Hello,

We are the technical group behind several university lake and coast stations. We build equipment for our own experiments and need a small tethered underwater robot (ROV) for inspecting intakes, quay walls and lake beds. We expect to build 40 a year.

It works in fresh and salt water down to 300 m (30 bar outside) and often goes in through a round 500 mm opening. With everything fitted it must be no longer than 520 mm, to suit our cases, and weigh no more than 18 kg in air, so that one person can lift it. If power fails it should drift up by itself.

It should make 1 m/s ahead in still water, and slide sideways along a wall while facing it. The pilot needs live video, looking at least 40 degrees up and down, with the robot's own light. A dive is 1.5 hours of ordinary inspection, mostly hovering and creeping, from a 14.8 V battery. We swap batteries on a boat between dives, with the robot standing on deck and our instruments left on, and we don't want loose screws there.

Our instruments weigh up to 1.4 kg in water. They bolt up from below with four M5 screws on a 60 by 60 mm square, sometimes on one side only, and need up to 20 W and a cable of their own into the robot.

The tether ends in an M8 shackle and an eight-pin wet connector. The shackle may pull straight aft with 300 N. If the link is lost the propellers must stop, and we want a switch on the robot that kills it by hand.

The maker will be a normal small marine equipment firm: machining, sheet metal and welding in house, plastics, printing and electronics assembly, with foundries, moulders, extruders and coaters as suppliers.

Regards

# The design

**What 30 bar, 500 mm and a sideways slide ask for**

Three things set the layout: the pressure, the opening, and facing a wall while moving along it. At 1 m/s, a block 368 wide and 250 high with a drag coefficient of 1.2 meets 0.5 × 1000 × 0.092 × 1.2 = 55 N, plus the tether's drag. An instrument on one side only adds a roll moment, so I need control of roll as well as of depth.

The simplest layout has two thrusters ahead, one across and one upright. With the 52 N thruster sized below, it has only 52 N sideways, and its single upright thruster cannot hold roll. I take six: four level ones at 45 degrees near the corners and two upright ones at x ±125. With 52 N ahead and an estimated 40 N astern, the level four give (2 × 52 + 2 × 40) × 0.707 = 130 N, ahead or sideways. A full 1.4 kg instrument on one pad, 110 mm off centre, makes 1.5 N m. The upright pair can give 2 × 40 × 0.125 = 10 N m. Both stand on one cross line, so pitch is left to the weight hanging below the float.

**Two housings**

One housing for battery and electronics would save seals. The main housing with dome and tether connector is already 389 long, though, and a 186 mm pack behind the electronics makes 575, over the 520 limit. Every battery change would also open the electronics. So the electronics and camera sit above, on the axis z 185, and the battery below, at z 71, where its weight steadies the robot.

Acrylic tube is tempting. With the main tube's size (114.3 outside, 104 bore, 226 free between flanges) it would buckle at about 20 bar. In 6061-T6 even an endless tube holds 2E/(1−ν²) × (t/D)³ = 16 MPa, or 160 bar, and the hoop stress at 30 bar is 3 × 57.15 / 5.15 = 33 MPa. Aluminium also carries heat out. The power tube, 88.9 by 79, sees 27 MPa.

The main cap is the hardest-worked disc: 12 thick over an 84 opening, 46 MPa if it were solid. It has 15 holes for fittings. Three times that stress is still under 140 MPa, against a yield of about 240. The dome is acrylic, 5 thick on a 45 radius, and its whole wall stands on the flange: 3 × 45² / (45² − 40²) = 14 MPa, where acrylic bears about 100. Each flange has two radial O-rings and one face ring.

**Frame and float**

The frame is routed from 12 mm HDPE: two side plates, two decks, a bottom panel and a tail plate. Frame plates of 4 mm aluminium would weigh about the same but sink, and would need some 3 litres more foam on top of about 5.7. HDPE roughly floats and doesn't corrode. The side plate is alike fore and aft, so one part serves both sides. Dowels locate the panels and M5 screws go into their tapped edges.

The float is PVC foam of 250 kg/m³, milled from both sides and painted. It crushes at 60 bar, twice the working pressure. Aluminium sleeves take its screws' load.

Each ballast weight is stainless bar, 30 × 60 × 15, worth 0.186 kg in water. Seven make 1.30 kg and leave the robot 1.4 N light in fresh water. An instrument takes their place. In the sea, two more go on.

**Thrusters**

The propeller is 76 across with 86 of pitch, and by estimate needs 0.42 N m at 3600 rpm for 52 N. I drive it directly with a flooded outrunner of 470 rpm/V, which gives 0.0203 N m/A: 21 A at that torque and 25 A at the 0.5 N m peak, on 30 A controllers. Flooding does away with a shaft seal. Thrust ahead presses the rotor on the rear bush's flange at 52 / 70 mm² = 0.74 MPa, lubricated by water.

At 240 a year the nozzle is the one part that I mould, in polycarbonate. It has to hold about 1 mm round the blade tips. It gets 1.5 degrees of draft on its pad and fins, and a slide for the mounting pad. Base, nose cone and propellers are sintered PA12, which allows a potting well inside the hub and a cable neck on its side. Three propellers are right-handed and three left-handed, so their torques cancel when the robot runs ahead, slides or dives.

**Camera and lamps**

The camera tilts about the dome's centre, so its gap to the dome stays the same: the lens rim swings at 38.3 inside a radius of 40. Camera and cradle, about 0.03 kg at 20 mm, need 0.006 N m, and the micro servo is rated at 0.06. Travel is ±45 degrees. The two lamps clamp to the side plates and can be aimed ±30 degrees.

**154 A and where the heat goes**

Six drives at their peak, with lamps, electronics and an instrument, draw up to 154 A. Pack and wet-mate connector are rated at 160 A, behind a 175 A fuse. The controllers stand between the fins of an aluminium plate screwed to the rear flange, which the water cools. Software holds the ten-second mean to 90 A.

Thruster and lamp leads run along the decks in combs and clips, clear of the intakes, and end at the main rear cap. One hole there is blanked for an instrument's lead, with a fused 2 A outlet behind it. The hand switch opens the master switch on the power board.

**Changing the pack on a boat**

Only the power housing's rear end opens. A nylon cord in a groove locks the flange, so there are no screws to lose. The user unscrews the power plug, opens the vent, draws the cord and levers the flange out. The pack slides out on felt bands. A rear tongue at panel height would block it, so the tail plate hangs 15 lower, 3.5 under the housing's end. The front seals and the instruments stay put.

**Processes and assembly**

At 40 a year, the round aluminium housing parts are turned and black anodised; cradles, clips and tether eye are laser-cut; small brackets are sintered. Tubes are cut from stock and bored through for the seals.

Decks, main cradles and level thrusters are built up first, then joined to the bottom panel and side plates. Upright thrusters and lamps follow. The open electronics tray comes down behind the rear cradle, its leads are plugged in, and the main tube slides over it. The power housing goes in from below, and the float goes on last. Lifting the float off gives access to the deck wiring.

**Check against the brief**

- 500 mm opening: met; the section's diagonal is 445. Instruments that hang below the side plates must be added to it.
- Length 520: met; under 465 with the lamps aimed down.
- Mass 18 kg: met; 13.9 kg is only an estimate from vehicles of this size, and my sum with full ballast comes nearer 16. An instrument replaces 1.5 kg of ballast, so it may weigh about 3 kg in air.
- 30 bar: met by calculation for the housings, but most bought fittings are rated for just 30 bar, with no reserve. Before release their makers must state a higher proof pressure, or stronger types go in. The hand switch and tether connector are ordered for 30 bar too, as a type without a depth rating could flood the electronics, and no more than 16 across: on the crowded cap the nearest fitting's centre is 17.6 away, which leaves 1.6 between them. The tether connector must also mate with the one on the tether, whose make the brief doesn't give; whether that make has one this narrow is to be checked before ordering. Each housing and lamp still needs a pressure test, the drilled main cap above all.
- Salt water: open; the lamp bezels are still bare aluminium under stainless screws, and must be anodised like the housings.
- Drifts up without power: met by calculation near the surface, 1.4 N light. To be tested at depth, where the foam shrinks a little, above all with a full instrument, which leaves only about 0.4 N. That is gone once the foam shrinks by 0.7%, so its compression at 30 bar must be worked out first, and the float enlarged if need be. Each robot is trimmed in a tank.
- 1 m/s: to be tested; 130 N standing thrust against 55 N and the tether.
- Sideways slide: met by the layout; 130 N standing thrust against 0.5 × 1000 × 0.1145 × 1.2 = 69 N at 1 m/s, a speed that the brief asks only ahead.
- 1.5 hours: to be tested. 266 Wh allows 178 W on average, about 115 W of it for thrusters with lamps and an instrument on. Full thrust on the level four can empty the pack in as little as 12 minutes.
- View 40 degrees up and down: met, 45. Live video, by Ethernet modem, is to be tried on the full tether.
- Battery change: met for instruments less than 38 mm high, since the robot stands over them; no screw is undone, but a lever is needed. Missed for taller ones: before release they need a deck stand that holds the robot by its side plates and leaves the rear end free, one more thing to carry, its height to be worked out from the tallest instrument. The model doesn't have this stand yet.
- Instrument: met; 1.4 kg on either pad, M5 on 60 by 60, and 2 A, which is 24 W even at 12 V.
- Tether: met by calculation; at 300 N the eye sees 44 MPa, against a yield of about 200, and the decks' threads 150 / (5 × 11) = 2.7 MPa on average, or about 15 at the mouth as the screws tilt, against 25 for HDPE, even if only the inner two screws hold.
- Stop on lost link, and hand switch: provided, to be tried on every robot.
- 40 a year: suits these processes; not costed.

What I accept: there is no active pitch control, so instruments must sit abreast of the ballast. Turning leaves a little roll for the upright pair to correct. Only 38 mm is free under the instrument pads when the robot stands on its own side plates; this stays open until the deck stand is designed. The supply has 6 A in hand at full peak, by an estimated torque; if the measured current is higher, software must cap the peak too. The lens stands ahead of the dome's centre, which narrows its view. Bush wear, and the compass near the battery leads, need trials.

design.py (build123d, millimetres) builds the pieces and their assembly, and ends with product, the parts list, where each made piece names the folder of its shop programs. Its other words: bodies: what moves as one, the first standing still; joins: how the copies of a body hold; joints: a tree, each at 0 in the pose drawn; cables: drawn only; order: each copy with the way it comes from, and how far; show: about six seconds of the product at work; in_place: wound, tied or threaded where it sits; yearly: how many are made in a year; spec: the ratings, loads, sizes and flows of such a product; drives: what moves each axis; tools: tool points with their payload; balances: it walks, flies, swims or balances. Part 1 of 4:

FILE: design.py
"""Small open-frame inspection ROV: six thrusters, a tilting camera behind a dome, two lamps. The dome looks along -y."""

import functools
import math
from collections import namedtuple

from build123d import *


SIDES = (-1, 1)
UP = (Align.CENTER, Align.CENTER, Align.MIN)
DOWN = (Align.CENTER, Align.CENTER, Align.MAX)
PITCH = {2: 0.4, 2.5: 0.45, 3: 0.5, 4: 0.7, 5: 0.8, 6: 1, 10: 1, 14: 1, 24: 1.5}  # from M10 on, the bulkhead fittings' fine threads
TAP_DRILL = {2: 1.6, 2.5: 2.05, 3: 2.5, 4: 3.3, 5: 4.2, 10: 9}
CLEAR = {2: 2.4, 3: 3.4, 4: 4.5, 5: 5.5, 10: 10.2, 14: 14.2, 24: 24.2}
PILOT = {2.2: 1.8, 2.5: 2, 2.9: 2.4}  # for thread-forming screws in PA12
DRILL_POINT = 118
INSERT_D, INSERT_L = 4, 5  # heat-set insert M3
TRAY_INSERT, KEEL_INSERT, PAYLOAD_INSERT = (2.5, 3.5, 4), (4, 5.6, 9.5), (5, 6.4, 9.5)  # thread, hole, long
KEEL_FLANGE, PAYLOAD_FLANGE = (8, 1), (9, 1)  # across, thick

# Frame
PLATE_T, PLATE_EDGE_R = 12, 2
HEIGHT, SIDE_IN = 250, 172
SIDE_TOP_Y, SIDE_FOOT_Y, SIDE_CORNER_R, SIDE_CROWN = 229, 214, 28, 10
WINDOW_Y, WINDOW_Z, WINDOW_R = 170, (64, 146), 25
GRIP_SLOTS, GRIP_Z, GRIP_W = ((-152, 76), (0, 130), (152, 76)), 215, 22  # middle and length of each
DECK_Z, DECK_IN, DECK_Y = 166, 61, 212
DECK_TOP = DECK_Z + PLATE_T
DECK_SCREWS_Y = (-188, -128, -68, 68, 128, 188)
BOTTOM_Z, BOTTOM_Y = 38, 160
BOTTOM_TOP = BOTTOM_Z + PLATE_T
BOTTOM_SCREWS_Y = (-142, -78, 78, 142)
TONGUE_Y, TONGUE_ROOT, TONGUE_TIP, TONGUE_R = 198, 82, 64, 14
TONGUE_SLOT, TONGUE_SLOT_Y = (82, 7), 180
KEEL_GAP, CRADLE_GAP, KEEL_CLAMP_GAP = 49, (116, 30), (128, 24)  # the power tube goes in from below through these; the keel gap is open aft
TAIL_DROP, TAIL_FRONT, TAIL_SPACER_D = 15, 108, 15  # the rear tongue hangs this far under the panel, so that the pack slides out over it
TAIL_TOP, TAIL_SCREWS = BOTTOM_Z - TAIL_DROP, [(s * 66, y) for s in SIDES for y in (119, 149)]
WASH_WINDOW, WASH_X = (76, 104), 120  # lets the upright thrusters' wash out
EDGE_THREAD = 15
DOWEL, DOWEL_IN, DOWEL_PRESS, DOWEL_PLAY = (4, 16), 9, 0.1, 0.1  # they locate the panels on the side plates
DECK_DOWELS_Y, BOTTOM_DOWELS_Y = (-158, 158), (-110, 110)
BALLAST = (30, 60, 15)
BALLAST_AT = [(s * x, y) for s in SIDES for x, y in ((136, -118), (100, -118), (66, -28))]  # it then floats level and 1.4 N light in fresh water
SEA_BALLAST_AT = [(s * 66, 36) for s in SIDES]  # holes for two more weights in the sea
PAYLOAD_X, PAYLOAD_Y, PAYLOAD_HOLES = 110, -98, (60, 60)  # a flat pad with four M5 inserts on each side of the keel, abreast of the ballast's centre
EYE_T, EYE_BAR, EYE_Y, EYE_R, EYE_HOLE, EYE_ROOT, EYE_SCREWS_X = 5, (206, 18), 216, 12, 10, 40, (70, 94)  # takes an M8 shackle

# Float
FLOAT_X, FLOAT_Y, FLOAT_H, FLOAT_SKIRT = 169, 212, HEIGHT - DECK_TOP, 10
FLOAT_LEAN_X, FLOAT_LEAN_Y = 6, 11
FLOAT_CORNER_R, FLOAT_TOP_R, FLOAT_EDGE_R = 14, 11, 4
NOTCH_X, NOTCH_FRONT, NOTCH_REAR = 61, -164, 128
NOTCH_R = 6.5  # the notches' inner corners are round
WELL_X, WELL_D, WELL_NECK, WELL_FLARE, WELL_HORN_R = 125, 86, 70, 30, 14
WELL_SEAT_D, WELL_SEAT_H = 95, 22  # room for the nozzle
ARCH_R = 58.5
FLOAT_SCREWS = [(s * 118, y) for s in SIDES for y in (-166, -88, 88, 166)]
FLOAT_BORE_D, FLOAT_BORE_R, FLOAT_FLOOR = 16, 2, 22
SLEEVE_D, SLEEVE_RIM_D, SLEEVE_RIM, SLEEVE_HOLE = 9.8, 15, 2, 10
LEAD_WAY, LEAD_WAY_AT, LEAD_WAY_H = (48, 44), (108, 48), 34  # way of the upright thrusters' leads
CHANNEL_X, CHANNEL_Y, CHANNEL_H = (50, 100), (36, 200), 14  # the leads run aft in it, on the deck
PAD_POCKET_D, HEAD_POCKET_D, HEAD_POCKET_H = 38, 14, 4  # room for the deck's screw heads

# Housings for 30 bar outside: 4.5 and 3.5 inch tube with a quarter inch wall, bored through to H8
Housing = namedtuple("Housing", "od tube_od bore seat mouth way relief pcd face_ring length front z")
MAIN = Housing(od=114, tube_od=114.3, bore=101.6, seat=104, mouth=0, way=84, relief=84, pcd=106, face_ring=92, length=270, front=-162, z=185)
POWER = Housing(od=89, tube_od=88.9, bore=76.2, seat=79, mouth=6, way=62, relief=68, pcd=81, face_ring=68, length=246, front=-140, z=71)
DOME_END = MAIN._replace(way=79, relief=90)  # the dome's whole wall stands on this flange
LIP, SPIGOT, SPIGOT_PLAY, CAP_T, BREAK = 12, 22, 0.15, 10, 0.5
PRY, PRY_R, PRY_LAND = (10, 2), 3.2, 1.5  # two notches in each flange's lip take a lever
LOCK_CORD, LOCK_GROOVE, LOCK_NOTCH = 2, 2.2, (10, 4.5, 2)  # a nylon cord in the power tube's mouth locks each flange
LOCK_TURN = 65  # the cords' tabs stand this far from the top, where fingers reach them
CAP_PILOT, CAP_PILOT_PLAY = 2, 0.2  # centres a cap in its flange and thickens it between the holes
LEAD_IN = (0.9, 3.4)  # 15 degrees, opening wider than the O-rings
CORD, GROOVE_W, GROOVE_H, GROOVES_Z = 3.5, 4.6, 2.8, (-18, -26.5)  # radial seals
RADIAL_RING = {MAIN: 98, POWER: 73}
FACE_CORD, FACE_GROOVE_W, FACE_GROOVE_H = 2, 2.8, 1.55  # face seal
CAP_SCREW_ANGLES, CLIP_SCREW_ANGLES, CAP_THREAD = (30, 90, 150), (210, 270, 330), 8
DOME_R, DOME_WALL, DOME_RIM_D, DOME_RIM_T, RING_BORE = 45, 5, 100, 6, 91
TRAY_PCD, TRAY_ANGLES, TRAY_THREAD = 92, (5, 175, 185, 355), 7
Fitting = namedtuple("Fitting", "body stem ring nut")
FITTING = {10: Fitting(16, 16, 11, (14, 3)), 14: Fitting(20, 16, 15, (17, 3)), 24: Fitting(32, 19, 26, (30, 5))}  # bulkhead fittings by their thread
PORT_R, PORT_ANGLES, PORT_L = 33, {"rear": -30, "lamp": 3, "front": 36, "top": 69}, 16
INNER_PORT_R, INNER_PORT_Y, INNER_PORT_JOBS = 15, 1.3, ("spare", ("upright", -1), "vent", "depth", ("upright", 1))  # evenly spaced, from the lowest on
POWER_PORT_Y, POWER_VENT_Y, POWER_LEAD_D = 6, -21, 8
PLUG_THREAD, PLUG_D, PLUG_L, SOCKET_L, POLES = 28, 34, 38, 18, {"plus": (5.5, 7), "minus": (-5.5, 6)}  # the two poles differ: place and size
CRADLE_T, CRADLE_PLAY, CLIP_T, CLIP_HALF = 10, 0.3, 3, 4.5
MAIN_CRADLE_R, MAIN_CRADLE_X, MAIN_CRADLE_SCREW, MAIN_CRADLE_THREAD = 66, 80, 72, 10
MAIN_EARS = [(s * 53, -38) for s in SIDES]
POWER_CRADLE_R, POWER_POST, POWER_FOOT, POWER_CRADLE_SCREW = 52, (56, 13), (74, 10), 66
POWER_EARS = [(s * 50, y) for s in SIDES for y in (-7.5, 7.5)]
KEEL_CLAMP_Y, KEEL_CLAMP_PLAY, KEEL_CLAMP_FOOT, KEEL_CLAMP_SCREW = 80, 0.3, 80, 72  # it grips the power tube, and leaves the rear end free to be pulled
KEEL_LUG_X, KEEL_LUG_T, KEEL_SLIT, KEEL_PINCH_X = 62.5, 8, 3, 56
END_PAD_T, END_PAD_GAP = 3, 2  # foam rings take up the pack's length
PACK_D, PACK_L = 75, POWER.length - 2 * (POWER.mouth + SPIGOT + END_PAD_GAP)
PACK_PAD, PACK_PAD_Z = (20, 1.5), 60  # the pack slides in the tube on two bands of felt, with 1 of play
PACK_LOOP, PACK_LOOP_Y, PACK_LOOP_T, PACK_LEAD_IN = (26, 12, 28), 21, 1, 1  # a webbing loop to pull the pack by: wide, broad, high
PACK_PLUG, PACK_PLUG_IN, PACK_PLUG_T, PACK_PLUG_X, PACK_STANDOFF = (30, 14, 22), 12, 3, 22, (3, 5.5, 30)  # the pack slides onto a plug on the rear cap

# Thruster: z points to the nose and x to the mounting pad
PAD_X, PAD_W, PAD_PITCH = 47, 28, 19
LEVEL_X, LEVEL_Y, LEVEL_Z, UPRIGHT_Z = 100, 115, DECK_Z - PAD_X, 174
NOZZLE_R, WAIST_R, OUTLET_R, THROAT_R, INLET_R, NOZZLE_Z, NOZZLE_LIP, FLARE_Z = 46, 43.4, 41.5, 38.8, 43.4, 24, 23, 9
DRAFT, BORE_DRAFT, FIN_T, RIB_T, PAD_BOSS, TAIL_TIP_R = 1.5, 0.3, 2.8, 2, 8, 2
ARM_SCREW_R, ARM_HOLE, ARM_SINK_D = 44.5, 2.8, 5.4
HUB_R, BASE_Z, NOSE_SHOULDER, NOSE_TIP, TAIL_Z, CONE_WALL = 20, (16, 32), 38, 66, (-16, -47), 2.5
ARM_ROOT_Z = (17, 27.5)
ARM_T, FOOT_W, FOOT_R, FOOT_Z, FOOT_SCREW_Z = 3, 6, (31, 41), (13, 21), 17
ARM_ANGLES = (45, 135, 225, 315)
STEM_D, STEM_FLAT, STEM_END, SHOULDER_D = 11.9, 5.4, -4, 15
LEAD_D, LEAD_START, LEAD_SLOPE = 6, (18, 24.5), 15  # the jacket's cut end lies at this radius and height
LEAD_NECK, LEAD_SEAT, LEAD_PLAY, LEAD_RING = (12, 14.5), (9, 12), 0.2, (8, 3)  # across, long: the hub's neck, its bore, and the ring crimped on the jacket
POT_R, POT_HALF, POT_FLOOR, POT_LEVEL = (8, 18), 42, 18, 31.5  # the potting well, a sector of the hub
NECK_R, NECK_HALF, NECK_TOP, NECK_PLAY = (8.3, 13.4), 34, 20, 0.3  # the stator's potted neck stands through the well's floor
TAG_D, TAG_R, TAG_STEP, TAG_TOP = 1.5, 10.5, 25, 25  # the three phase ends on that neck
NOSE_ROOM_R, NOSE_SCREW_R, NOSE_FLOOR = 8, 13.5, 5
SHAFT_D, SHAFT_L, BUSH_D, BUSH_L, BUSH_RIM, BUSH_PLAY, END_PLAY = 5, 54, 7, 4, (11, 1), 0.08, 0.1
COLLAR, SHAFT_SEAT, SHAFT_FLAT, SHAFT_KNURL = (10, 6), 4.98, (0.5, 8), 5  # the reamed seat grips the shaft's knurl
STATOR_D, STATOR_BORE, STATOR_Z, COIL_H, TEETH = 28, 12, (-1, 12), 3, 9
BELL_D, BELL_BORE, BELL_Z, MAGNET_R, MAGNETS = 36, 33, (-9, 14), 14.4, 12
ROTOR_Z, ROTOR_SPIGOT, ROTOR_PRESS, PROP_SCREW_R = -12, 3, 0.04, 9
PROP_R, PROP_HUB_Z, PROP_PLAY, BLADES, BLADE_PITCH, BLADE_Z = 38, 15, 0.4, 3, 86, 3  # 52 N and 0.42 N m at 3600 rpm
BLADE_ROWS = ((15, 19, 2.8), (27, 28, 2.2), (39, 31, 1.6))  # radius, chord, thickness

# Lamp: z points forward from the joint of bezel and body
LAMP_X, LAMP_Y, LAMP_Z = 149, -213, 93
LAMP_D, BEZEL_L, BEZEL_MOUTH, BEZEL_GROOVE = 41, 12, (24, 30), (5, 1.5, 0.8)
LAMP_HEAD_L, LAMP_BODY_D, LAMP_L, LAMP_PCD, LAMP_THREAD = 8, 32, 40, 35.5, 5
LAMP_ROOM, DRIVER_ROOM, SOCKET_ROOM = (22, 6), (17.4, 15), (14, 22)  # across, deep; the beam is 82 degrees wide in water
DRIVER_D, DRIVER_COIL, DRIVER_SOCKET, LED_WIRE_D, LED_WIRE_X = 17, (7, 7, 4.5), (6, 4.5, 6), 1, 7.5
GLASS, LAMP_RING, LAMP_CORD, LAMP_GROOVE = (30, 5), 25, 1.5, (2.2, 1.15)
BEZEL_SEAT_D, BEZEL_THROAT, BEZEL_HOLE = GLASS[0] + 0.2, GLASS[1] + 1.5, 2.2
LED_BOARD, LAMP_AIM = (21.6, 2), 30  # a lamp swings up and down about its lower screw
CLAMP_Z, CLAMP_W, CLAMP_D, CLAMP_SLIT, CLAMP_LUG, PINCH_Y = -21, 22, 42, 1.5, 7, -22

# Electronics, placed from the main housing's axis
TRAY_T, TRAY_Y, RAIL_X, RAIL_H, RAIL_END, BULKHEAD_D, BULKHEAD_T, BOSS_H, BOSS_D = 3, (-126, 16), (40.1, 44.5), 14, 80, 103, 4, 5, 7
TRAY_WINDOW, TRAY_WINDOW_Y = (76, 16), -21
BOARD_Z, BOARD_T = TRAY_T / 2 + BOSS_H, 1.6
COMPUTER, COMPUTER_Y, COMPUTER_HOLES, STACK = (56, 85), -116, (49, 58), 12  # Raspberry Pi hole pattern, 58 by 49
ETHERNET_X, ETHERNET_Z, USB_X, USB_Z, JACK_Y = 17, 7, -19, 12, COMPUTER_Y + COMPUTER[1] + 2  # heights over the board
RJ45, RJ45_GRIP, USB, USB_GRIP = (11.7, 8, 12), (13, 11, 16), (12, 4.5, 9), (16, 8, 28)  # RJ45 and USB-A plugs: wide, high, long
MODEM, MODEM_Y, MODEM_HOLES = (64, 46), -84, (57, 39)
HEAT_X, HEAT_Y, HEAT_H, HEAT_FLOOR, HEAT_EAR, HEAT_R = 40, (36, MAIN.front + LIP + MAIN.length - SPIGOT), 16, -3, (50, 10), 3  # the heat plate
RAIL_SCREWS_Y = (50, 74)
PAD_SQUEEZE = 0.2  # thermal pads sit at four fifths of their thickness; they are drawn as bought
ESC, ESC_Y, ESC_PITCH, ESC_PAD_T, ESC_POST_X, FIN_LEAD_IN = (5, 32, 17), 62, 11, 1, 35.5, 0.8
ESC_SILL, ESC_PLAY, ESC_POCKET_R, ESC_PAD_L = 3, 0.6, 1.6, 29  # each controller stands in a pocket, whose ends take its plug's push and pull
ESC_PAD_GAP = ESC_PAD_T * (1 - PAD_SQUEEZE)
ESC_X, ESC_Z = [ESC_PITCH * (k - 2.5) for k in range(6)], HEAT_FLOOR + ESC_PAD_GAP + ESC[2] / 2
ESC_BAR, BAR_Y, BAR_SEAT, BAR_PAD, BAR_PAD_GAP = (81, 10, 8), 66, 14, (62, 10, 3), 2  # the sponge strip, squeezed by a third, presses each controller down with about 8 N
MOTOR_SOCKET, MOTOR_RISE, MOTOR_PLUG_L, MOTOR_NOSE, MOTOR_PITCH, CORE_D = (6, 6), 2.5, 8, (4.4, 15, 5), 5, 2.3
POWER_BOARD, POWER_BOARD_T, POWER_BOARD_Y, GAP_PAD, GAP_PAD_AT = (78, 110), 2, 42, (48, 22, 4), (-7, 22)
BOARD_GAP = GAP_PAD[2] * (1 - PAD_SQUEEZE)
POWER_BOARD_Z, POWER_BOARD_X, POWER_BOARD_ROWS = -HEAT_H / 2 - BOARD_GAP, 35, (-50, -1, 46)  # the first row of screws is in the tray
TERMINAL, TERMINAL_THREAD, TERMINAL_AT = (13, 13, 11), 9, {"plus": (11.5, 42), "minus": (-11.5, 42)}  # these on the power board, which hangs parts downward
TERMINAL_PINS, TERMINAL_PITCH, TERMINAL_HOLE = 5, 2.54, 1.6  # five rows of five
FEED_Y, FEED_PITCH, FEED_D, FEED_HOLE = -14.6, 7.2, 3.5, 4.5  # an XT60 socket for each controller stands on the board's back
FEED_POLES = {"plus": FEED_PITCH / 2, "minus": -FEED_PITCH / 2}
FEED_BODY, FEED_NOSE, FEED_KEY, FEED_PLUG_L, FEED_TAILS = (15.5, 8.1, 8), (13.3, 5.9, 7.5), 2.5, 16, {"plus": 6.5, "minus": 11}  # the tails leave a controller's top this far from its front
SOCKET_AT = {("lamp", -1): (24.5, 55), ("lamp", 1): (-24.5, 55), "switch": (0, 55), "leak": (33, 28), "5 V": (25, -55), "modem": (8, -55), "payload": (-8, -55), "control": (-24, -55)}
LUG_W, LUG_T, LUG_HOLE, LUG_REACH, LUG_BARREL = 12, 2, 6.4, 24, (7.5, 5.5, 11)  # 16 mm2, M6
BRACKET_SCREWS = [(-10.5, -9), (8, 9)]

# Camera tilt, about the dome's centre
SERVO_CASE, SERVO_AX, SERVO_EARS, SERVO_HOLES, SERVO_EAR_T = (22.8, 12.2), 6.1, 32.3, (-19.2, 8.6), 2.5
SERVO_UP, SERVO_DOWN, SERVO_BOSS, SPLINE_D, SPLINE_H, SPLINE_TEETH = 6.8, 15.9, (11.6, 4), 4.8, 3, 21
HORN_W, HORN_REACH, HORN_T, HORN_X = 7.2, 12, 1.5, 15
BRACKET_T, SERVO_SEAT_T, BRACKET_H, BRACKET_R, PIVOT_X, PIVOT = 4, 6, 19, 12, -21, (3, 8)
YOKE_T, YOKE_R, YOKE_Y, YOKE_H, YOKE_PLAY = 3, 6.5, -14, 34, 0.5
CAMERA, CAMERA_HOLES, CAMERA_BOSS, LENS = 32, 28, 3, (14, 16)
CAMERA_PLUG_AT, CAMERA_SOCKET, CAMERA_PLUG, CAMERA_PLUG_IN, CAMERA_SLOT = (6, 10), (8, 4.4, 4.7), (6.8, 3.2, 5.5), 4, (10, 5.5)  # the slot is this wide, and open from this height up
TILT = 45

# Cable runs along the decks, out of the thrusters' intakes
LANES, LANE_H = {"front": 67, "lamp": 75, "upright": 83}, 6
RISER_X, RISER_Y = 80, (44, 88)  # here two leads come up through the deck's inner edge
TURN_Y = {"front": 178, "lamp": 185, "upright": 192, "rear": 187, "power": 202}  # where each lead turns toward the cap
P_CLIP_D = LEAD_D  # diameter of the cable or bundle that it holds
P_CLIP_W = 10  # width of the band
P_CLIP_T = 1.2  # thickness of the band
P_CLIP_BEND = 1  # inner radius of the upper leg's bend
P_CLIP_HOLE = 4.4  # screw hole
P_CLIP_HX = 11  # from the cable's axis to the screw
P_CLIP_END = 16  # from the cable's axis to the legs' end
P_CLIP_AT, P_CLIP_HIGH = {"lamp": (119, -66), "rear": (85, TURN_Y["rear"])}, 2 * P_CLIP_T + 0.2
CLIP_RUN_Z = DECK_Z - P_CLIP_T - LEAD_D / 2
GUIDES_Y, GUIDE_T, GUIDE_H, GUIDE_SCREW_X, GUIDE_FOOT = (-42, 156), 10, 10, 92, 6  # one under the deck, one on it


def at(origin, z_dir=(0, 0, 1), x_dir=None):
    """A place whose z points along z_dir."""
    return Plane(origin, x_dir or ((0, 1, 0) if z_dir[0] else (1, 0, 0)), z_dir).location


def polar(radius, angle):
    return radius * math.cos(math.radians(angle)), radius * math.sin(math.radians(angle))


def grid(width, length, middle=(0, 0)):
    return [(middle[0] + s * width / 2, middle[1] + t * length / 2) for s in SIDES for t in SIDES]


def section(*corners):
    """Half a section through (radius, z) corners, to be revolved about z."""
    return Face(Wire.make_polygon([(r, 0, z) for r, z in corners]))


def point_length(drill):
    return drill / 2 / math.tan(math.radians(DRILL_POINT / 2))


def drill_depth(size, thread):
    """A blind tapped hole is drilled three pitches past its thread."""
    return thread + 3 * PITCH[size]


def tapped(size, thread):
    """The room of a blind tapped hole that goes down from z = 0."""
    r, deep = TAP_DRILL[size] / 2, drill_depth(size, thread)
    return Solid.revolve(section((0, 0), (size / 2, 0), (size / 2, -thread), (r, -thread), (r, -deep), (0, -deep - point_length(2 * r))), 360, Axis.Z)


def drilled(diameter, depth):
    """The room of a drilled blind hole that goes down from z = 0."""
    return Solid.revolve(section((0, 0), (diameter / 2, 0), (diameter / 2, -depth), (0, -depth - point_length(diameter))), 360, Axis.Z)


def blind(diameter, depth):
    """The room of a flat-bottomed hole that goes down from z = 0."""
    return Solid.make_cylinder(diameter / 2, depth, Plane.XY.offset(-depth))


def sector(radii, half, low, high):
    """A piece of a ring about z that lies half degrees to each side of +y."""
    return Solid.revolve(section((radii[0], low), (radii[1], low), (radii[1], high), (radii[0], high)), 2 * half, Axis.Z).rotate(Axis.Z, 90 - half)


def rear(housing):
    """y of the rear flange's face."""
    return housing.front + 2 * LIP + housing.length


def cradles_y(housing):
    return housing.front - CAP_T / 2, rear(housing) + CAP_T / 2


def spigot_end(housing):
    """z of a flange's inner end, from its sealing face."""
    return -LIP - housing.mouth - SPIGOT


def seals_z(housing):
    return [z - housing.mouth for z in GROOVES_Z]


def level_thruster(side, end):
    """A level thruster hangs under the deck, its nose toward the centre line at its end of the vehicle."""
    return at((side * LEVEL_X, end * LEVEL_Y, LEVEL_Z), (-side, end, 0), (0, 0, 1))


PAD_HOLES = [at((PAD_X, y, z), (1, 0, 0)) for y, z in grid(PAD_PITCH, PAD_PITCH)]
DECK_PAD_HOLES = [tuple((level_thruster(1, end) * hole).position)[:2] for end in SIDES for hole in PAD_HOLES]
CLAMP_HOLES_Z = [LAMP_Z + s * PAD_PITCH / 2 for s in SIDES]

# The main cap's 15 holes, as seen from behind
TERMINAL_Z = POWER_BOARD_Z - POWER_BOARD_T - TERMINAL[2]
LEAD_PORTS = {(job, s): polar(PORT_R, 90 + s * (90 - PORT_ANGLES[job])) for job in ("front", "lamp", "rear") for s in SIDES}
INNER_PORTS = {job: (x, y + INNER_PORT_Y) for k, job in enumerate(INNER_PORT_JOBS) for x, y in [polar(INNER_PORT_R, 360 * k / len(INNER_PORT_JOBS) - 90)]}
LEAD_PORTS |= {("upright", s): INNER_PORTS["upright", s] for s in SIDES}
PORTS = {10: LEAD_PORTS | INNER_PORTS | {"tether": polar(PORT_R, PORT_ANGLES["top"]), "switch": polar(PORT_R, 180 - PORT_ANGLES["top"])},
         14: {pole: (x, TERMINAL_Z - LUG_BARREL[0] / 2) for pole, (x, _) in TERMINAL_AT.items()}}
POWER_PORTS = {10: {"vent": (0, POWER_VENT_Y)}, 24: {"power": (0, POWER_PORT_Y)}}
PACK_PLUG_HOLES = [(s * PACK_PLUG_X, POWER_PORT_Y) for s in SIDES]


# ---------------------------------------------------------------- frame and float

LAMP_PIVOTS = [(s * (LAMP_Y - CLAMP_Z), CLAMP_HOLES_Z[0]) for s in SIDES]
SIDE_HOLES = {5: [(y, DECK_Z + PLATE_T / 2) for y in DECK_SCREWS_Y] + [(y, BOTTOM_Z + PLATE_T / 2) for y in BOTTOM_SCREWS_Y],
              3: grid(PAD_PITCH, PAD_PITCH, (0, UPRIGHT_Z)) + LAMP_PIVOTS}
SIDE_DOWELS = [(y, DECK_Z + PLATE_T / 2) for y in DECK_DOWELS_Y] + [(y, BOTTOM_Z + PLATE_T / 2) for y in BOTTOM_DOWELS_Y]
SIDE_DOWEL_SEAT = DOWEL[0] + DOWEL_PLAY, DOWEL[1] - DOWEL_IN + 1
DECK_HOLES = {5: [(MAIN_CRADLE_SCREW, y) for y in cradles_y(MAIN)], 3: DECK_PAD_HOLES}
EYE_SCREWS = [(s * x, DECK_Y - EYE_BAR[1] / 2) for s in SIDES for x in EYE_SCREWS_X]
DECK_THREADS = {5: [p for p in FLOAT_SCREWS + EYE_SCREWS if p[0] > 0], 4: [(GUIDE_SCREW_X, y) for y in GUIDES_Y] + [(x, y - P_CLIP_HX) for x, y in P_CLIP_AT.values()]}
BOTTOM_THREADS = {5: BALLAST_AT + SEA_BALLAST_AT + TAIL_SCREWS}
KEEL_INSERTS = [(s * x, y) for x, y in ((POWER_CRADLE_SCREW, cradles_y(POWER)[0]), (KEEL_CLAMP_SCREW, KEEL_CLAMP_Y)) for s in SIDES]
PAYLOAD_INSERTS = [place for s in SIDES for place in grid(*PAYLOAD_HOLES, (s * PAYLOAD_X, PAYLOAD_Y))]
BOTTOM_SEATS = {KEEL_INSERT[1]: KEEL_INSERTS, PAYLOAD_INSERT[1]: PAYLOAD_INSERTS}


def side_plate_outline():
    with BuildSketch() as outline:
        with BuildLine():
            Polyline((-SIDE_TOP_Y, HEIGHT - SIDE_CROWN), (-SIDE_FOOT_Y, 0), (SIDE_FOOT_Y, 0), (SIDE_TOP_Y, HEIGHT - SIDE_CROWN))
            ThreePointArc((SIDE_TOP_Y, HEIGHT - SIDE_CROWN), (0, HEIGHT), (-SIDE_TOP_Y, HEIGHT - SIDE_CROWN))
        make_face()
        fillet(outline.vertices(), SIDE_CORNER_R)
        with Locations((0, sum(WINDOW_Z) / 2)):
            RectangleRounded(2 * WINDOW_Y, WINDOW_Z[1] - WINDOW_Z[0], WINDOW_R, mode=Mode.SUBTRACT)
        for y, length in GRIP_SLOTS:
            with Locations((y, GRIP_Z)):
                SlotOverall(length, GRIP_W, mode=Mode.SUBTRACT)
    return outline.face()


def aiming_slots():
    """The upper screw of a lamp's clamp swings in one of these."""
    with BuildSketch() as slots:
        for pivot in LAMP_PIVOTS:
            with BuildLine() as middle:
                CenterArc(pivot, PAD_PITCH, 90 - LAMP_AIM, 2 * LAMP_AIM)
            SlotArc(middle.edge(), CLEAR[3])
    return slots.sketch


def make_side_plate():
    """Lies flat, outer face up; alike fore and aft, so that one plate serves both sides."""
    with BuildPart() as plate:
        extrude(side_plate_outline(), PLATE_T, dir=(0, 0, 1))
        fillet(plate.faces().sort_by(Axis.Z)[-1].edges(), PLATE_EDGE_R)
        extrude(aiming_slots(), PLATE_T, dir=(0, 0, 1), mode=Mode.SUBTRACT)
        for size, places in SIDE_HOLES.items():
            with Locations(*places):
                Hole(CLEAR[size] / 2)
        with Locations(*[at((y, z, 0), (0, 0, -1)) for y, z in SIDE_DOWELS]):
            add(drilled(*SIDE_DOWEL_SEAT), mode=Mode.SUBTRACT)
    return plate.part


def well_seat():
    """Room for an upright thruster's nozzle, open to the side plate."""
    with BuildSketch() as seat:
        with Locations((WELL_X + WELL_SEAT_D / 2, 0)):
            SlotCenterToCenter(WELL_SEAT_D, WELL_SEAT_D)
    return seat.face()


def deck_outline():
    seat = well_seat()
    with BuildSketch() as outline:
        with Locations(((DECK_IN + SIDE_IN) / 2, 0)):
            Rectangle(SIDE_IN - DECK_IN, 2 * DECK_Y)
        fillet(outline.vertices().group_by(Axis.X)[0], FLOAT_EDGE_R)
        add(seat, mode=Mode.SUBTRACT)
        with Locations((DECK_IN, sum(RISER_Y) / 2)):
            RectangleRounded(2 * (RISER_X - DECK_IN), RISER_Y[1] - RISER_Y[0], NOTCH_R, mode=Mode.SUBTRACT)
    return outline.face()


def make_deck_panel():
    """The right panel."""
    with BuildPart() as deck:
        extrude(deck_outline(), PLATE_T, dir=(0, 0, 1))
        for size, places in DECK_HOLES.items():
            with Locations(*places):
                Hole(CLEAR[size] / 2)
        for size, places in DECK_THREADS.items():
            with Locations(*places):
                Hole(size / 2)
        with Locations(*[at((SIDE_IN, y, PLATE_T / 2), (1, 0, 0)) for y in DECK_SCREWS_Y]):
            add(tapped(5, EDGE_THREAD), mode=Mode.SUBTRACT)
        with Locations(*[at((SIDE_IN, y, PLATE_T / 2), (1, 0, 0)) for y in DECK_DOWELS_Y]):
            add(drilled(DOWEL[0] - DOWEL_PRESS, DOWEL_IN), mode=Mode.SUBTRACT)
    return deck.part


def tongue(end):
    """The corners of the tongue at one end, anticlockwise."""
    return [(end * x, end * y) for x, y in ((TONGUE_ROOT, BOTTOM_Y), (TONGUE_TIP, TONGUE_Y), (-TONGUE_TIP, TONGUE_Y), (-TONGUE_ROOT, BOTTOM_Y))]


def bottom_outline():
    with BuildSketch() as outline:
        Polygon((SIDE_IN, BOTTOM_Y), (-SIDE_IN, BOTTOM_Y), (-SIDE_IN, -BOTTOM_Y), *tongue(-1), (SIDE_IN, -BOTTOM_Y), align=None)
        fillet(outline.vertices().filter_by(lambda v: abs(v.X) < SIDE_IN), TONGUE_R)
        with Locations((0, cradles_y(POWER)[0])):
            RectangleRounded(*CRADLE_GAP, NOTCH_R, mode=Mode.SUBTRACT)
            Rectangle(2 * KEEL_GAP, 2 * BOTTOM_Y, align=(Align.CENTER, Align.MIN), mode=Mode.SUBTRACT)
        fillet(outline.vertices().group_by(Axis.Y)[-1].filter_by(lambda v: abs(v.X) < SIDE_IN), NOTCH_R)
        with Locations((0, KEEL_CLAMP_Y)):
            RectangleRounded(*KEEL_CLAMP_GAP, NOTCH_R, mode=Mode.SUBTRACT)
        with Locations(*[(s * WASH_X, 0) for s in SIDES]):
            RectangleRounded(*WASH_WINDOW, WINDOW_R, mode=Mode.SUBTRACT)
        with Locations((0, -TONGUE_SLOT_Y)):
            SlotOverall(*TONGUE_SLOT, mode=Mode.SUBTRACT)
    return outline.face()


def make_bottom_panel():
    with BuildPart() as panel:
        extrude(bottom_outline(), PLATE_T, dir=(0, 0, 1))
        for size, places in BOTTOM_THREADS.items():
            with Locations(*places):
                Hole(size / 2)
        for diameter, places in BOTTOM_SEATS.items():
            with Locations(*places):
                Hole(diameter / 2)
        with Locations(*[at((s * SIDE_IN, y, PLATE_T / 2), (s, 0, 0)) for s in SIDES for y in BOTTOM_SCREWS_Y]):
            add(tapped(5, EDGE_THREAD), mode=Mode.SUBTRACT)
        with Locations(*[at((s * SIDE_IN, y, PLATE_T / 2), (s, 0, 0)) for s in SIDES for y in BOTTOM_DOWELS_Y]):
            add(drilled(DOWEL[0] - DOWEL_PRESS, DOWEL_IN), mode=Mode.SUBTRACT)
    return panel.part


def tail_plate_outline():
    with BuildSketch() as outline:
        Polygon(*tongue(1), (-TONGUE_ROOT, TAIL_FRONT), (TONGUE_ROOT, TAIL_FRONT), align=None)
        fillet(outline.vertices(), TONGUE_R)
        with Locations((0, TONGUE_SLOT_Y)):
            SlotOverall(*TONGUE_SLOT, mode=Mode.SUBTRACT)
    return outline.face()


def make_tail_plate():
    """The slotted rear tongue. It ties the bottom panel's two legs together, below the pack's way out."""
    with BuildPart() as plate:
        extrude(tail_plate_outline(), PLATE_T, dir=(0, 0, 1))
        with Locations(*TAIL_SCREWS):
            Hole(CLEAR[5] / 2)
    return plate.part


def tether_eye_outline():
    with BuildSketch() as outline:
        with Locations((0, DECK_Y - EYE_BAR[1] / 2)):
            RectangleRounded(*EYE_BAR, FLOAT_EDGE_R)
        with Locations((0, EYE_Y)):
            Circle(EYE_R)
        fillet(outline.vertices().filter_by(lambda v: 1 < abs(v.X) < EYE_R), EYE_ROOT)
    return outline.face()


def make_tether_eye():
    """A bar under the rear ends of both decks, behind the thrusters' and lamps' leads."""
    with BuildPart() as eye:
        extrude(tether_eye_outline(), EYE_T, dir=(0, 0, 1))
        with Locations(*EYE_SCREWS):
            Hole(CLEAR[5] / 2)
        with Locations((0, EYE_Y)):
            Hole(EYE_HOLE / 2)
    return eye.part


def float_cutouts():
    """Plan of the two notches and the two wells."""
    neck = WELL_X + math.sqrt(WELL_D**2 - WELL_NECK**2) / 2
    mouth = WELL_NECK / 2 + 40 * math.tan(math.radians(WELL_FLARE))
    with BuildSketch() as plan:
        with Locations((WELL_X, 0)):
            Circle(WELL_D / 2)
        Polygon((neck, -WELL_NECK / 2), (neck + 40, -mouth), (neck + 40, mouth), (neck, WELL_NECK / 2), align=None)
        fillet(plan.vertices().filter_by(lambda v: abs(v.X - neck) < 0.1), WELL_HORN_R)
        mirror(about=Plane.YZ)
        with Locations((0, NOTCH_FRONT - 55), (0, NOTCH_REAR + 55)):
            RectangleRounded(2 * NOTCH_X, 110, NOTCH_R)
    return plan.sketch


@functools.cache
def float_skin():
    """The float as the water sees it: leaning sides, rounded top, notches and wells. Its underside is z = 0."""
    cutouts = float_cutouts()
    with BuildPart() as skin:
        for z, lean_x, lean_y in ((0, 0, 0), (FLOAT_SKIRT, 0, 0), (FLOAT_H, FLOAT_LEAN_X, FLOAT_LEAN_Y)):
            with BuildSketch(Plane.XY.offset(z)):
                RectangleRounded(2 * (FLOAT_X - lean_x), 2 * (FLOAT_Y - lean_y), FLOAT_CORNER_R)
        loft(ruled=True)
        fillet(skin.faces().sort_by(Axis.Z)[-1].edges(), FLOAT_TOP_R)
        extrude(cutouts, FLOAT_H + 1, dir=(0, 0, 1), mode=Mode.SUBTRACT)
        walls = [f for f in skin.faces() if f.bounding_box().size.Z > FLOAT_SKIRT + 1 and abs(f.normal_at().Z) < 1e-6]
        rims = [e for f in walls for e in f.edges()]
        fillet([e for e in rims if sum(e.is_same(other) for other in rims) == 1 and e.center().Z > 1], FLOAT_EDGE_R)
    return skin.part


def float_pockets():
    """The hollows under the float's right half, by their depth."""
    with BuildSketch() as way:
        with Locations(LEAD_WAY_AT):
            RectangleRounded(*LEAD_WAY, NOTCH_R)
    with BuildSketch() as channel:
        with Locations((sum(CHANNEL_X) / 2, sum(CHANNEL_Y) / 2)):
            RectangleRounded(CHANNEL_X[1] - CHANNEL_X[0], CHANNEL_Y[1] - CHANNEL_Y[0], NOTCH_R)
    with BuildSketch() as heads:
        with Locations(*[(LEVEL_X, end * LEVEL_Y) for end in SIDES]):
            Circle(PAD_POCKET_D / 2)
        with Locations(DECK_HOLES[5][0]):
            Circle(HEAD_POCKET_D / 2)
    return {HEAD_POCKET_H: heads.sketch, CHANNEL_H: channel.sketch, WELL_SEAT_H: well_seat(), LEAD_WAY_H: way.sketch}


def make_float():
    """Closed-cell PVC foam of 250 kg/m3, which crushes at 60 bar; milled from both sides and sealed with epoxy paint."""
    skin, pockets, axis_z = float_skin(), float_pockets(), MAIN.z - DECK_TOP
    with BuildPart() as body:
        add(skin)
        with BuildSketch(Plane.XZ):  # the arch over the main housing
            with Locations((0, axis_z - ARCH_R / 2)):
                SlotCenterToCenter(ARCH_R, 2 * ARCH_R, rotation=90)
        extrude(amount=FLOAT_Y, both=True, mode=Mode.SUBTRACT)
        for depth, plan in pockets.items():
            with BuildSketch():
                add(plan)
                mirror(about=Plane.YZ)
            extrude(amount=depth, mode=Mode.SUBTRACT)
        with Locations(*[(x, y, FLOAT_H) for x, y in FLOAT_SCREWS]):
            CounterBoreHole(SLEEVE_HOLE / 2, FLOAT_BORE_D / 2, FLOAT_H - FLOAT_FLOOR)
        fillet([e for rim in body.faces().sort_by(Axis.Z)[-1].inner_wires() for e in rim.edges()], FLOAT_BORE_R)
    return body.part


def make_float_sleeve():
    """Takes the screw's load off the foam."""
    with BuildPart() as sleeve:
        Cylinder(SLEEVE_D / 2, FLOAT_FLOOR, align=UP)
        with Locations((0, 0, FLOAT_FLOOR)):
            Cylinder(SLEEVE_RIM_D / 2, SLEEVE_RIM, align=UP)
        chamfer(sleeve.faces().sort_by(Axis.Z)[0].edges(), BREAK)
        Hole(CLEAR[5] / 2)
    return sleeve.part


def make_ballast_weight():
    with BuildPart() as weight:
        Box(*BALLAST, align=DOWN)
        Hole(CLEAR[5] / 2)
    return weight.part


def make_cable_guide():
    """A comb on a face of the deck, z = 0, squared by a lip on its edge; the leads are pushed into its seats."""
    inner, lip, comb, outer = DECK_IN - 3, DECK_IN - 0.3, GUIDE_SCREW_X - 4.2, GUIDE_SCREW_X + 5
    with BuildPart() as guide:
        with BuildSketch(Plane.XZ):
            Polygon((lip, 0), (outer, 0), (outer, GUIDE_FOOT), (comb, GUIDE_FOOT), (comb, GUIDE_H), (DECK_IN + 1, GUIDE_H), (inner, 0), (inner, -3), (lip, -3), align=None)
            with Locations(*[(x, LANE_H) for x in LANES.values()]):
                Circle(LEAD_D / 2, mode=Mode.SUBTRACT)
                Rectangle(LEAD_D - 1, GUIDE_H, align=(Align.CENTER, Align.MIN), mode=Mode.SUBTRACT)
        extrude(amount=GUIDE_T / 2, both=True)
        with Locations((GUIDE_SCREW_X, 0)):
            Hole(CLEAR[4] / 2)
    return guide.part


# ---------------------------------------------------------------- pressure housings

def cap_holes(housing, angles=CAP_SCREW_ANGLES + CLIP_SCREW_ANGLES):
    return [polar(housing.pcd / 2, a) for a in angles]


def mouth_r(housing):
    """The tube opens wider than the O-rings, so that they pass the locking groove unharmed."""
    return housing.seat / 2 + LEAD_IN[0]


def lock_notches(housing):
    """Where the locking cords go in, as seen from above."""
    with BuildSketch() as notches:
        with Locations(*[(s * housing.length / 2, 0) for s in SIDES]):
            RectangleRounded(2 * LOCK_NOTCH[1], LOCK_NOTCH[0], LOCK_NOTCH[2])
    return notches.sketch


def tube(housing):
    """Stock tube, bored through, with a lead-in at each end."""
    r, mouth, end = housing.tube_od / 2, mouth_r(housing), housing.length / 2
    entry = [(mouth + BREAK, end), (mouth, end - BREAK)] if housing.mouth else []
    half = [(r, end - BREAK), (r - BREAK, end), *entry, (mouth, end - housing.mouth), (housing.seat / 2, end - housing.mouth - LEAD_IN[1])]
    with BuildPart() as part:
        revolve(section(*half, *[(x, -z) for x, z in reversed(half)]), Axis.Z)
        if housing.mouth:
            with Locations(*[(0, 0, s * (end - housing.mouth / 2)) for s in SIDES]):
                Cylinder(mouth + LOCK_GROOVE / 2, LOCK_GROOVE, mode=Mode.SUBTRACT)
            with BuildSketch(Plane.ZX):
                add(lock_notches(housing))
            extrude(amount=r, mode=Mode.SUBTRACT)
    return part.part


def make_main_tube():
    return tube(MAIN)


def make_power_tube():
    return tube(POWER)


def pry_notches(housing):
    with BuildSketch() as notches:
        with PolarLocations(housing.seat / 2 + PRY_LAND + PRY[0] / 2, 2):
            RectangleRounded(PRY[0], PRY[0], PRY_R)
    return notches.sketch


def flange(housing, tray_holes=()):
    """Sealing face at z = 0, then the lip, then the spigot with its two O-ring grooves."""
    r, spigot, way, relief, end = housing.od / 2, (housing.seat - SPIGOT_PLAY) / 2, housing.way / 2, housing.relief / 2, spigot_end(housing)
    ring, collar, step = (housing.face_ring + FACE_CORD) / 2, spigot + LEAD_IN[0], -LIP - housing.mouth
    neck = [(collar, -LIP), (collar, step + LEAD_IN[0])] if housing.mouth else []
    taper = [(relief, way - relief - LIP), (way, -LIP)] if relief > way else []
    grooves = [(z, GROOVE_W, housing.seat / 2 - GROOVE_H) for z in seals_z(housing)]
    if housing.mouth:
        grooves.append((-LIP - housing.mouth / 2, LOCK_GROOVE, mouth_r(housing) - LOCK_GROOVE / 2))
    with BuildPart() as part:
        revolve(section((way + BREAK, 0), (r - BREAK, 0), (r, -BREAK), (r, BREAK - LIP), (r - BREAK, -LIP), *neck, (spigot, step), (spigot, end + LEAD_IN[1]),
                        (spigot - LEAD_IN[0], end), (relief + BREAK, end), (relief, end + BREAK), *taper, (way, -BREAK)), Axis.Z)
        for z, width, root in grooves:
            with BuildSketch(Plane.XY.offset(z)):
                Circle(r)
                Circle(root, mode=Mode.SUBTRACT)
            extrude(amount=width / 2, both=True, mode=Mode.SUBTRACT)
        with BuildSketch():
            Circle(ring + FACE_GROOVE_W / 2)
            Circle(ring - FACE_GROOVE_W / 2, mode=Mode.SUBTRACT)
        extrude(amount=-FACE_GROOVE_H, mode=Mode.SUBTRACT)
        with BuildSketch(Plane.XY.offset(-LIP)):
            add(pry_notches(housing))
        extrude(amount=PRY[1], mode=Mode.SUBTRACT)
        with Locations(*cap_holes(housing)):
            add(tapped(3, CAP_THREAD), mode=Mode.SUBTRACT)
        for x, y in tray_holes:
            with Locations(at((x, y, end), (0, 0, -1))):
                add(tapped(3, TRAY_THREAD), mode=Mode.SUBTRACT)
    return part.part


TRAY_HOLES = [polar(TRAY_PCD / 2, a) for a in TRAY_ANGLES]


def make_main_flange():
    return flange(MAIN, TRAY_HOLES)


def make_dome_flange():
    return flange(DOME_END)


def make_power_flange():
    return flange(POWER)


def cap(housing, ports, inner_threads=()):
    """ports: the holes for bulkhead fittings, by their thread."""
    with BuildPart() as part:
        Cylinder(housing.od / 2, CAP_T, align=UP)
        Cylinder((housing.way - CAP_PILOT_PLAY) / 2, CAP_PILOT, align=DOWN)
        chamfer(part.faces().sort_by(Axis.Z)[0].edges() + part.edges().filter_by(GeomType.CIRCLE).group_by(SortBy.RADIUS)[-1], BREAK)
        with Locations(*cap_holes(housing)):
            Hole(CLEAR[3] / 2)
        for size, places in ports.items():
            with Locations(*places.values()):
                Hole(CLEAR[size] / 2)
        for x, y in inner_threads:
            with Locations(at((x, y, -CAP_PILOT), (0, 0, -1))):
                add(tapped(3, TRAY_THREAD), mode=Mode.SUBTRACT)
    return part.part


def make_main_cap():
    return cap(MAIN, PORTS)


def make_power_front_cap():
    return cap(POWER, {})


def make_power_rear_cap():
    return cap(POWER, POWER_PORTS, PACK_PLUG_HOLES)


def make_dome():
    """Its centre is the origin, where the camera pivots."""
    with BuildPart() as dome:
        with BuildSketch(Plane.XZ):
            Circle(DOME_R)
            Rectangle(DOME_RIM_D / 2, DOME_RIM_T, align=(Align.MIN, Align.MIN))
            Circle(DOME_R - DOME_WALL, mode=Mode.SUBTRACT)
            Rectangle(DOME_RIM_D, DOME_RIM_D, align=(Align.MIN, Align.MIN), mode=Mode.INTERSECT)
        revolve(axis=Axis.Z)
    return dome.part


RING_SEAT_D = DOME_RIM_D + 0.3


def make_dome_ring():
    r, seat, bore = MAIN.od / 2, RING_SEAT_D / 2, RING_BORE / 2
    with BuildPart() as ring:
        revolve(section((seat, 0), (r - BREAK, 0), (r, BREAK), (r, CAP_T - BREAK), (r - BREAK, CAP_T), (bore + 1, CAP_T), (bore, CAP_T - 1), (bore, DOME_RIM_T), (seat, DOME_RIM_T)), Axis.Z)
        with Locations(*cap_holes(MAIN)):
            Hole(CLEAR[3] / 2)
    return ring.part


def main_cradle_outline():
    top = DECK_Z - MAIN.z
    with BuildSketch() as outline:
        Circle(MAIN_CRADLE_R)
        Polygon((-MAIN_CRADLE_X, top), (-MAIN_CRADLE_X, top - 17), (-52, top - 28), (52, top - 28), (MAIN_CRADLE_X, top - 17), (MAIN_CRADLE_X, top), align=None)
        Circle(MAIN.od / 2 + CRADLE_PLAY, mode=Mode.SUBTRACT)
        with Locations((0, top)):
            Rectangle(2 * MAIN.od, MAIN.od, align=(Align.CENTER, Align.MIN), mode=Mode.SUBTRACT)
        fillet(outline.vertices().filter_by(lambda v: abs(v.X) > 1), 1.5)
    return outline.face()


def make_main_cradle():
    """Bridges the two decks under one end of the main housing, whose axis is the origin."""
    with BuildPart() as cradle:
        extrude(main_cradle_outline(), CRADLE_T, dir=(0, 0, 1))
        with Locations(*MAIN_EARS):
            Hole(3 / 2)
        with Locations(*[at((s * MAIN_CRADLE_SCREW, DECK_Z - MAIN.z, CRADLE_T / 2), (0, 1, 0)) for s in SIDES]):
            add(tapped(5, MAIN_CRADLE_THREAD), mode=Mode.SUBTRACT)
    return cradle.part


def power_cradle_outline():
    sole, r = BOTTOM_Z - POWER.z, POWER.od / 2 + CRADLE_PLAY
    with BuildSketch() as outline:
        Circle(POWER_CRADLE_R)
        with Locations((0, sole)):
            Rectangle(2 * POWER_FOOT[0], POWER_FOOT[1], align=(Align.CENTER, Align.MAX))
            Rectangle(2 * POWER_POST[0], POWER_POST[1] - sole, align=(Align.CENTER, Align.MIN))
        Circle(r, mode=Mode.SUBTRACT)
        Rectangle(2 * r, POWER.od, align=(Align.CENTER, Align.MIN), mode=Mode.SUBTRACT)
        with Locations((0, POWER_POST[1])):
            Rectangle(2 * POWER.od, POWER.od, align=(Align.CENTER, Align.MIN), mode=Mode.SUBTRACT)
        fillet(outline.vertices().filter_by(lambda v: abs(v.X) > 1 and abs(v.Y) > 1), 1)
    return outline.face()

def make_power_cradle():
    """Holds the power housing's front cap by its clip; its feet are screwed under the bottom panel."""
    with BuildPart() as cradle:
        extrude(power_cradle_outline(), CRADLE_T, dir=(0, 0, 1))
        with Locations(*POWER_EARS):
            Hole(3 / 2)
        with Locations(*[at((s * POWER_CRADLE_SCREW, BOTTOM_Z - POWER.z, CRADLE_T / 2), (0, 1, 0)) for s in SIDES]):
            add(blind(CLEAR[4], POWER_FOOT[1]), mode=Mode.SUBTRACT)
    return cradle.part


KEEL_LUG_TOP = KEEL_SLIT / 2 + KEEL_LUG_T


def power_clamp_outline():
    with BuildSketch() as outline:
        Circle(POWER_CRADLE_R)
        with Locations((0, BOTTOM_Z - POWER.z)):
            Rectangle(2 * KEEL_CLAMP_FOOT, POWER_FOOT[1], align=(Align.CENTER, Align.MAX))
        Rectangle(KEEL_LUG_X, 2 * KEEL_LUG_TOP, align=(Align.MIN, Align.CENTER))
        Circle((POWER.tube_od + KEEL_CLAMP_PLAY) / 2, mode=Mode.SUBTRACT)
        Rectangle(KEEL_LUG_X, KEEL_SLIT, align=(Align.MIN, Align.CENTER), mode=Mode.SUBTRACT)
        fillet(outline.vertices().filter_by(lambda v: abs(v.X) > 1 and abs(v.Y) > 1), 1)
    return outline.face()


def make_power_clamp():
    """A slit ring that one screw draws shut on the power tube; its feet are screwed under the bottom panel."""
    with BuildPart() as clamp:
        extrude(power_clamp_outline(), CRADLE_T, dir=(0, 0, 1))
        with Locations(at((KEEL_PINCH_X, KEEL_LUG_TOP, CRADLE_T / 2), (0, 1, 0))):
            add(blind(CLEAR[4], KEEL_LUG_T), mode=Mode.SUBTRACT)
            add(blind(4, 2 * KEEL_LUG_TOP), mode=Mode.SUBTRACT)
        with Locations(*[at((s * KEEL_CLAMP_SCREW, BOTTOM_Z - POWER.z, CRADLE_T / 2), (0, 1, 0)) for s in SIDES]):
            add(blind(CLEAR[4], POWER_FOOT[1]), mode=Mode.SUBTRACT)
    return clamp.part


def clip_outline(housing, ears):
    """An arc over a cap's three lower screws, with ears that reach the cradle."""
    r = housing.pcd / 2
    with BuildSketch() as outline:
        with BuildLine() as middle:
            CenterArc((0, 0), r, CLIP_SCREW_ANGLES[0], CLIP_SCREW_ANGLES[-1] - CLIP_SCREW_ANGLES[0])
        SlotArc(middle.edge(), 2 * CLIP_HALF)
        for s in SIDES:
            chain = [Vector(*polar(r, 270 + s * 60)), *[Vector(*e) for e in ears if s * e[0] > 0]]
            for a, b in zip(chain, chain[1:]):
                SlotCenterPoint((a + b) / 2, b, 2 * CLIP_HALF + 1)
    return outline.face()


def clip(housing, ears):
    with BuildPart() as part:
        extrude(clip_outline(housing, ears), CLIP_T, dir=(0, 0, 1))
        with Locations(*cap_holes(housing, CLIP_SCREW_ANGLES), *ears):
            Hole(CLEAR[3] / 2)
    return part.part


def make_main_clip():
    return clip(MAIN, MAIN_EARS)


def make_power_clip():
    return clip(POWER, POWER_EARS)


# ---------------------------------------------------------------- thruster

def nozzle_skin():
    """All that lies inside the duct's outer face."""
    with BuildPart() as skin:
        with BuildSketch(Plane.XZ):
            with BuildLine():
                flank = Polyline((NOZZLE_R, NOZZLE_LIP), (NOZZLE_R - 1, NOZZLE_Z), (0, NOZZLE_Z), (0, -NOZZLE_Z), (OUTLET_R, -NOZZLE_Z), (WAIST_R, FLARE_Z))
                TangentArc((WAIST_R, FLARE_Z), (NOZZLE_R, NOZZLE_LIP), tangent=flank % 1)
            make_face()
        revolve(axis=Axis.Z)
    return skin.part


def nozzle_moulding():
    """The duct with its mounting pad, and the tail cone on four fins. The mould parts at the lip and at the throat; a slide forms the pad."""
    skin, pad = nozzle_skin(), Plane.YZ.offset(PAD_X)
    with BuildPart() as nozzle:
        add(skin)
        with BuildSketch(pad):
            with GridLocations(PAD_PITCH, PAD_PITCH, 2, 2):
                Circle(PAD_BOSS / 2)
        extrude(amount=-9, taper=-DRAFT)
        for turn in (0, 90):  # ribs tie the bosses together
            with BuildSketch(pad.rotated((turn, 0, 0))):
                with GridLocations(PAD_PITCH, 0, 2, 1):
                    Rectangle(RIB_T, PAD_PITCH)
            extrude(amount=-9, taper=-DRAFT)
        with BuildSketch(Plane.XZ):
            with BuildLine():
                bore = Polyline((INLET_R, NOZZLE_Z), (0, NOZZLE_Z), (0, -NOZZLE_Z), (THROAT_R + BORE_DRAFT, -NOZZLE_Z), (THROAT_R, TAIL_Z[0]), (THROAT_R + BORE_DRAFT, FLARE_Z))
                TangentArc((THROAT_R + BORE_DRAFT, FLARE_Z), (INLET_R, NOZZLE_Z), tangent=bore % 1)
            make_face()
        revolve(axis=Axis.Z, mode=Mode.SUBTRACT)
        with BuildSketch(Plane.XY.offset(TAIL_Z[0])):
            with PolarLocations((HUB_R + THROAT_R) / 2 - 1, len(ARM_ANGLES), ARM_ANGLES[0]):
                Rectangle(THROAT_R - HUB_R + 4.6, FIN_T)
        extrude(amount=-NOZZLE_Z - TAIL_Z[0] + 0.5, taper=DRAFT)
        add(tail_cone(0))
        add(tail_cone(CONE_WALL), mode=Mode.SUBTRACT)
        with PolarLocations(0, len(ARM_ANGLES), ARM_ANGLES[0]), Locations((FOOT_R[0], 0, FOOT_Z[0])):  # seats of the arms' feet
            Box(FOOT_R[1] - FOOT_R[0] + 0.1, FOOT_W + 0.4, NOZZLE_Z, align=(Align.MIN, Align.CENTER, Align.MIN), mode=Mode.SUBTRACT)
        with Locations(*PAD_HOLES):
            add(blind(INSERT_D, INSERT_L + 1), mode=Mode.SUBTRACT)
    return nozzle.part


def tail_cone(inset):
    rim, tip = (HUB_R - inset, TAIL_Z[0]), (TAIL_TIP_R - inset / 2, TAIL_Z[1] + 1.4 * inset)
    with BuildPart() as cone:
        with BuildSketch(Plane.XZ):
            with BuildLine():
                TangentArc(rim, tip, tangent=polar(1, -90 - DRAFT))
                Polyline(tip, (0, tip[1]), (0, rim[1]), rim)
            make_face()
        revolve(axis=Axis.Z)
    return cone.part


ARM_SEATS = [Rot(0, 0, a) * at((ARM_SCREW_R, 0, FOOT_SCREW_Z), (1, 0, 0)) for a in ARM_ANGLES]


def make_nozzle():
    """The arms' screw holes are drilled and countersunk after moulding."""
    moulding, r = nozzle_moulding(), ARM_SINK_D / 2
    with BuildPart() as nozzle:
        add(moulding)
        with Locations(*ARM_SEATS):
            add(Solid.revolve(section((0, 2), (r + 2, 2), (ARM_HOLE / 2, ARM_HOLE / 2 - r), (ARM_HOLE / 2, -6), (0, -6)), 360, Axis.Z), mode=Mode.SUBTRACT)
    return nozzle.part


NOSE_SCREWS = [(s * NOSE_SCREW_R, 0) for s in SIDES]
LEAD_AT = at((0, *LEAD_START), (0, *polar(1, LEAD_SLOPE)))
LEAD_RING_AT = LEAD_AT * Pos(0, 0, LEAD_SEAT[1] - LEAD_RING[1])
TAGS = [polar(TAG_R, 90 + k * TAG_STEP) for k in (-1, 0, 1)]
CORE_RUNS = [((LEAD_AT * Pos(*polar(CORE_D / math.sqrt(3), 90 + 120 * k))).position, Vector(*tag, TAG_TOP - 2)) for k, tag in zip((-1, 0, 1), TAGS)]


def potting_room(top):
    """The well in the hub, and the neck's bore that opens into it."""
    return sector(POT_R, POT_HALF, POT_FLOOR, top) + LEAD_AT * Pos(0, 0, LEAD_SEAT[1]) * blind(LEAD_SEAT[0], LEAD_SEAT[1] + 3)


def make_thruster_base():
    """Hub, bearing tube and four arms in one. The lead comes in through the neck at +y, and meets the stator's phase ends in a well that is open toward the nose."""
    room, passage = potting_room(BASE_Z[1]), sector((NECK_R[0] - NECK_PLAY, NECK_R[1] + NECK_PLAY), NECK_HALF + 2, BASE_Z[0], POT_FLOOR)
    with BuildPart() as base:
        with Locations((0, 0, STEM_END)):
            Cylinder(STEM_D / 2, STATOR_Z[1] - STEM_END, align=UP)
        chamfer(base.faces().sort_by(Axis.Z)[0].edges(), 0.3)
        with Locations((STEM_FLAT, 0, STEM_END)):  # the flat takes the stator's torque
            Box(STEM_D, STEM_D, STATOR_Z[1] - STEM_END, align=(Align.MIN, Align.CENTER, Align.MIN), mode=Mode.SUBTRACT)
        revolve(section((0, STATOR_Z[1]), (SHOULDER_D / 2, STATOR_Z[1]), (SHOULDER_D / 2, BASE_Z[0]), (HUB_R, BASE_Z[0]), (HUB_R, BASE_Z[1]),
                        (NOSE_ROOM_R - 0.2, BASE_Z[1]), (NOSE_ROOM_R - 0.2, BASE_Z[1] + 1), (6.2, BASE_Z[1] + 1), (6.2, BASE_Z[1]), (0, BASE_Z[1])), Axis.Z)
        for angle in ARM_ANGLES:
            with BuildSketch(Plane.XZ.rotated((0, 0, angle))):
                Polygon((HUB_R - 1, ARM_ROOT_Z[0]), (FOOT_R[0] + 1, FOOT_Z[0] + 1), (FOOT_R[0] + 1, FOOT_Z[1]), (HUB_R - 1, ARM_ROOT_Z[1]), align=None)
            extrude(amount=ARM_T / 2, both=True)
            with Locations(Rot(0, 0, angle)):
                with Locations((FOOT_R[0], 0, FOOT_Z[0])):
                    Box(FOOT_R[1] - FOOT_R[0], FOOT_W, FOOT_Z[1] - FOOT_Z[0], align=(Align.MIN, Align.CENTER, Align.MIN))
                with Locations(at((FOOT_R[1], 0, FOOT_SCREW_Z), (1, 0, 0))):
                    add(blind(PILOT[2.5], 8), mode=Mode.SUBTRACT)
        Hole(BUSH_D / 2)
        with Locations(*[(x, y, BASE_Z[1]) for x, y in NOSE_SCREWS]):
            add(blind(PILOT[2.9], 10), mode=Mode.SUBTRACT)
        with Locations(LEAD_AT):
            Cylinder(LEAD_NECK[0] / 2, LEAD_NECK[1], align=UP)
            Cylinder((LEAD_D + LEAD_PLAY) / 2, LEAD_NECK[1], align=UP, mode=Mode.SUBTRACT)
        chamfer(base.faces().sort_by(Axis(LEAD_AT)).filter_by(Plane(LEAD_AT))[-1].edges(), BREAK)
        add([room, passage], mode=Mode.SUBTRACT)
    return base.part


def make_lead_potting():
    """Resin, poured under vacuum with the nose up: it seals the jacket's cut end, the three soldered joints and the stator's neck in one block."""
    room, neck = potting_room(POT_LEVEL), stator_neck()
    with BuildPart() as resin:
        add(room)
        add(neck, mode=Mode.SUBTRACT)
        with Locations(LEAD_AT):
            Cylinder(LEAD_D / 2, LEAD_SEAT[1], align=UP, mode=Mode.SUBTRACT)
        with Locations(LEAD_RING_AT):
            Cylinder(LEAD_RING[0] / 2, LEAD_RING[1], align=UP, mode=Mode.SUBTRACT)
        for start, end in CORE_RUNS:
            way = (end - start).normalized()
            with Locations(Plane(start - way, z_dir=way).location):
                Cylinder(CORE_D / 2 + 0.1, (end - start).length + 2, align=UP, mode=Mode.SUBTRACT)
    return resin.part
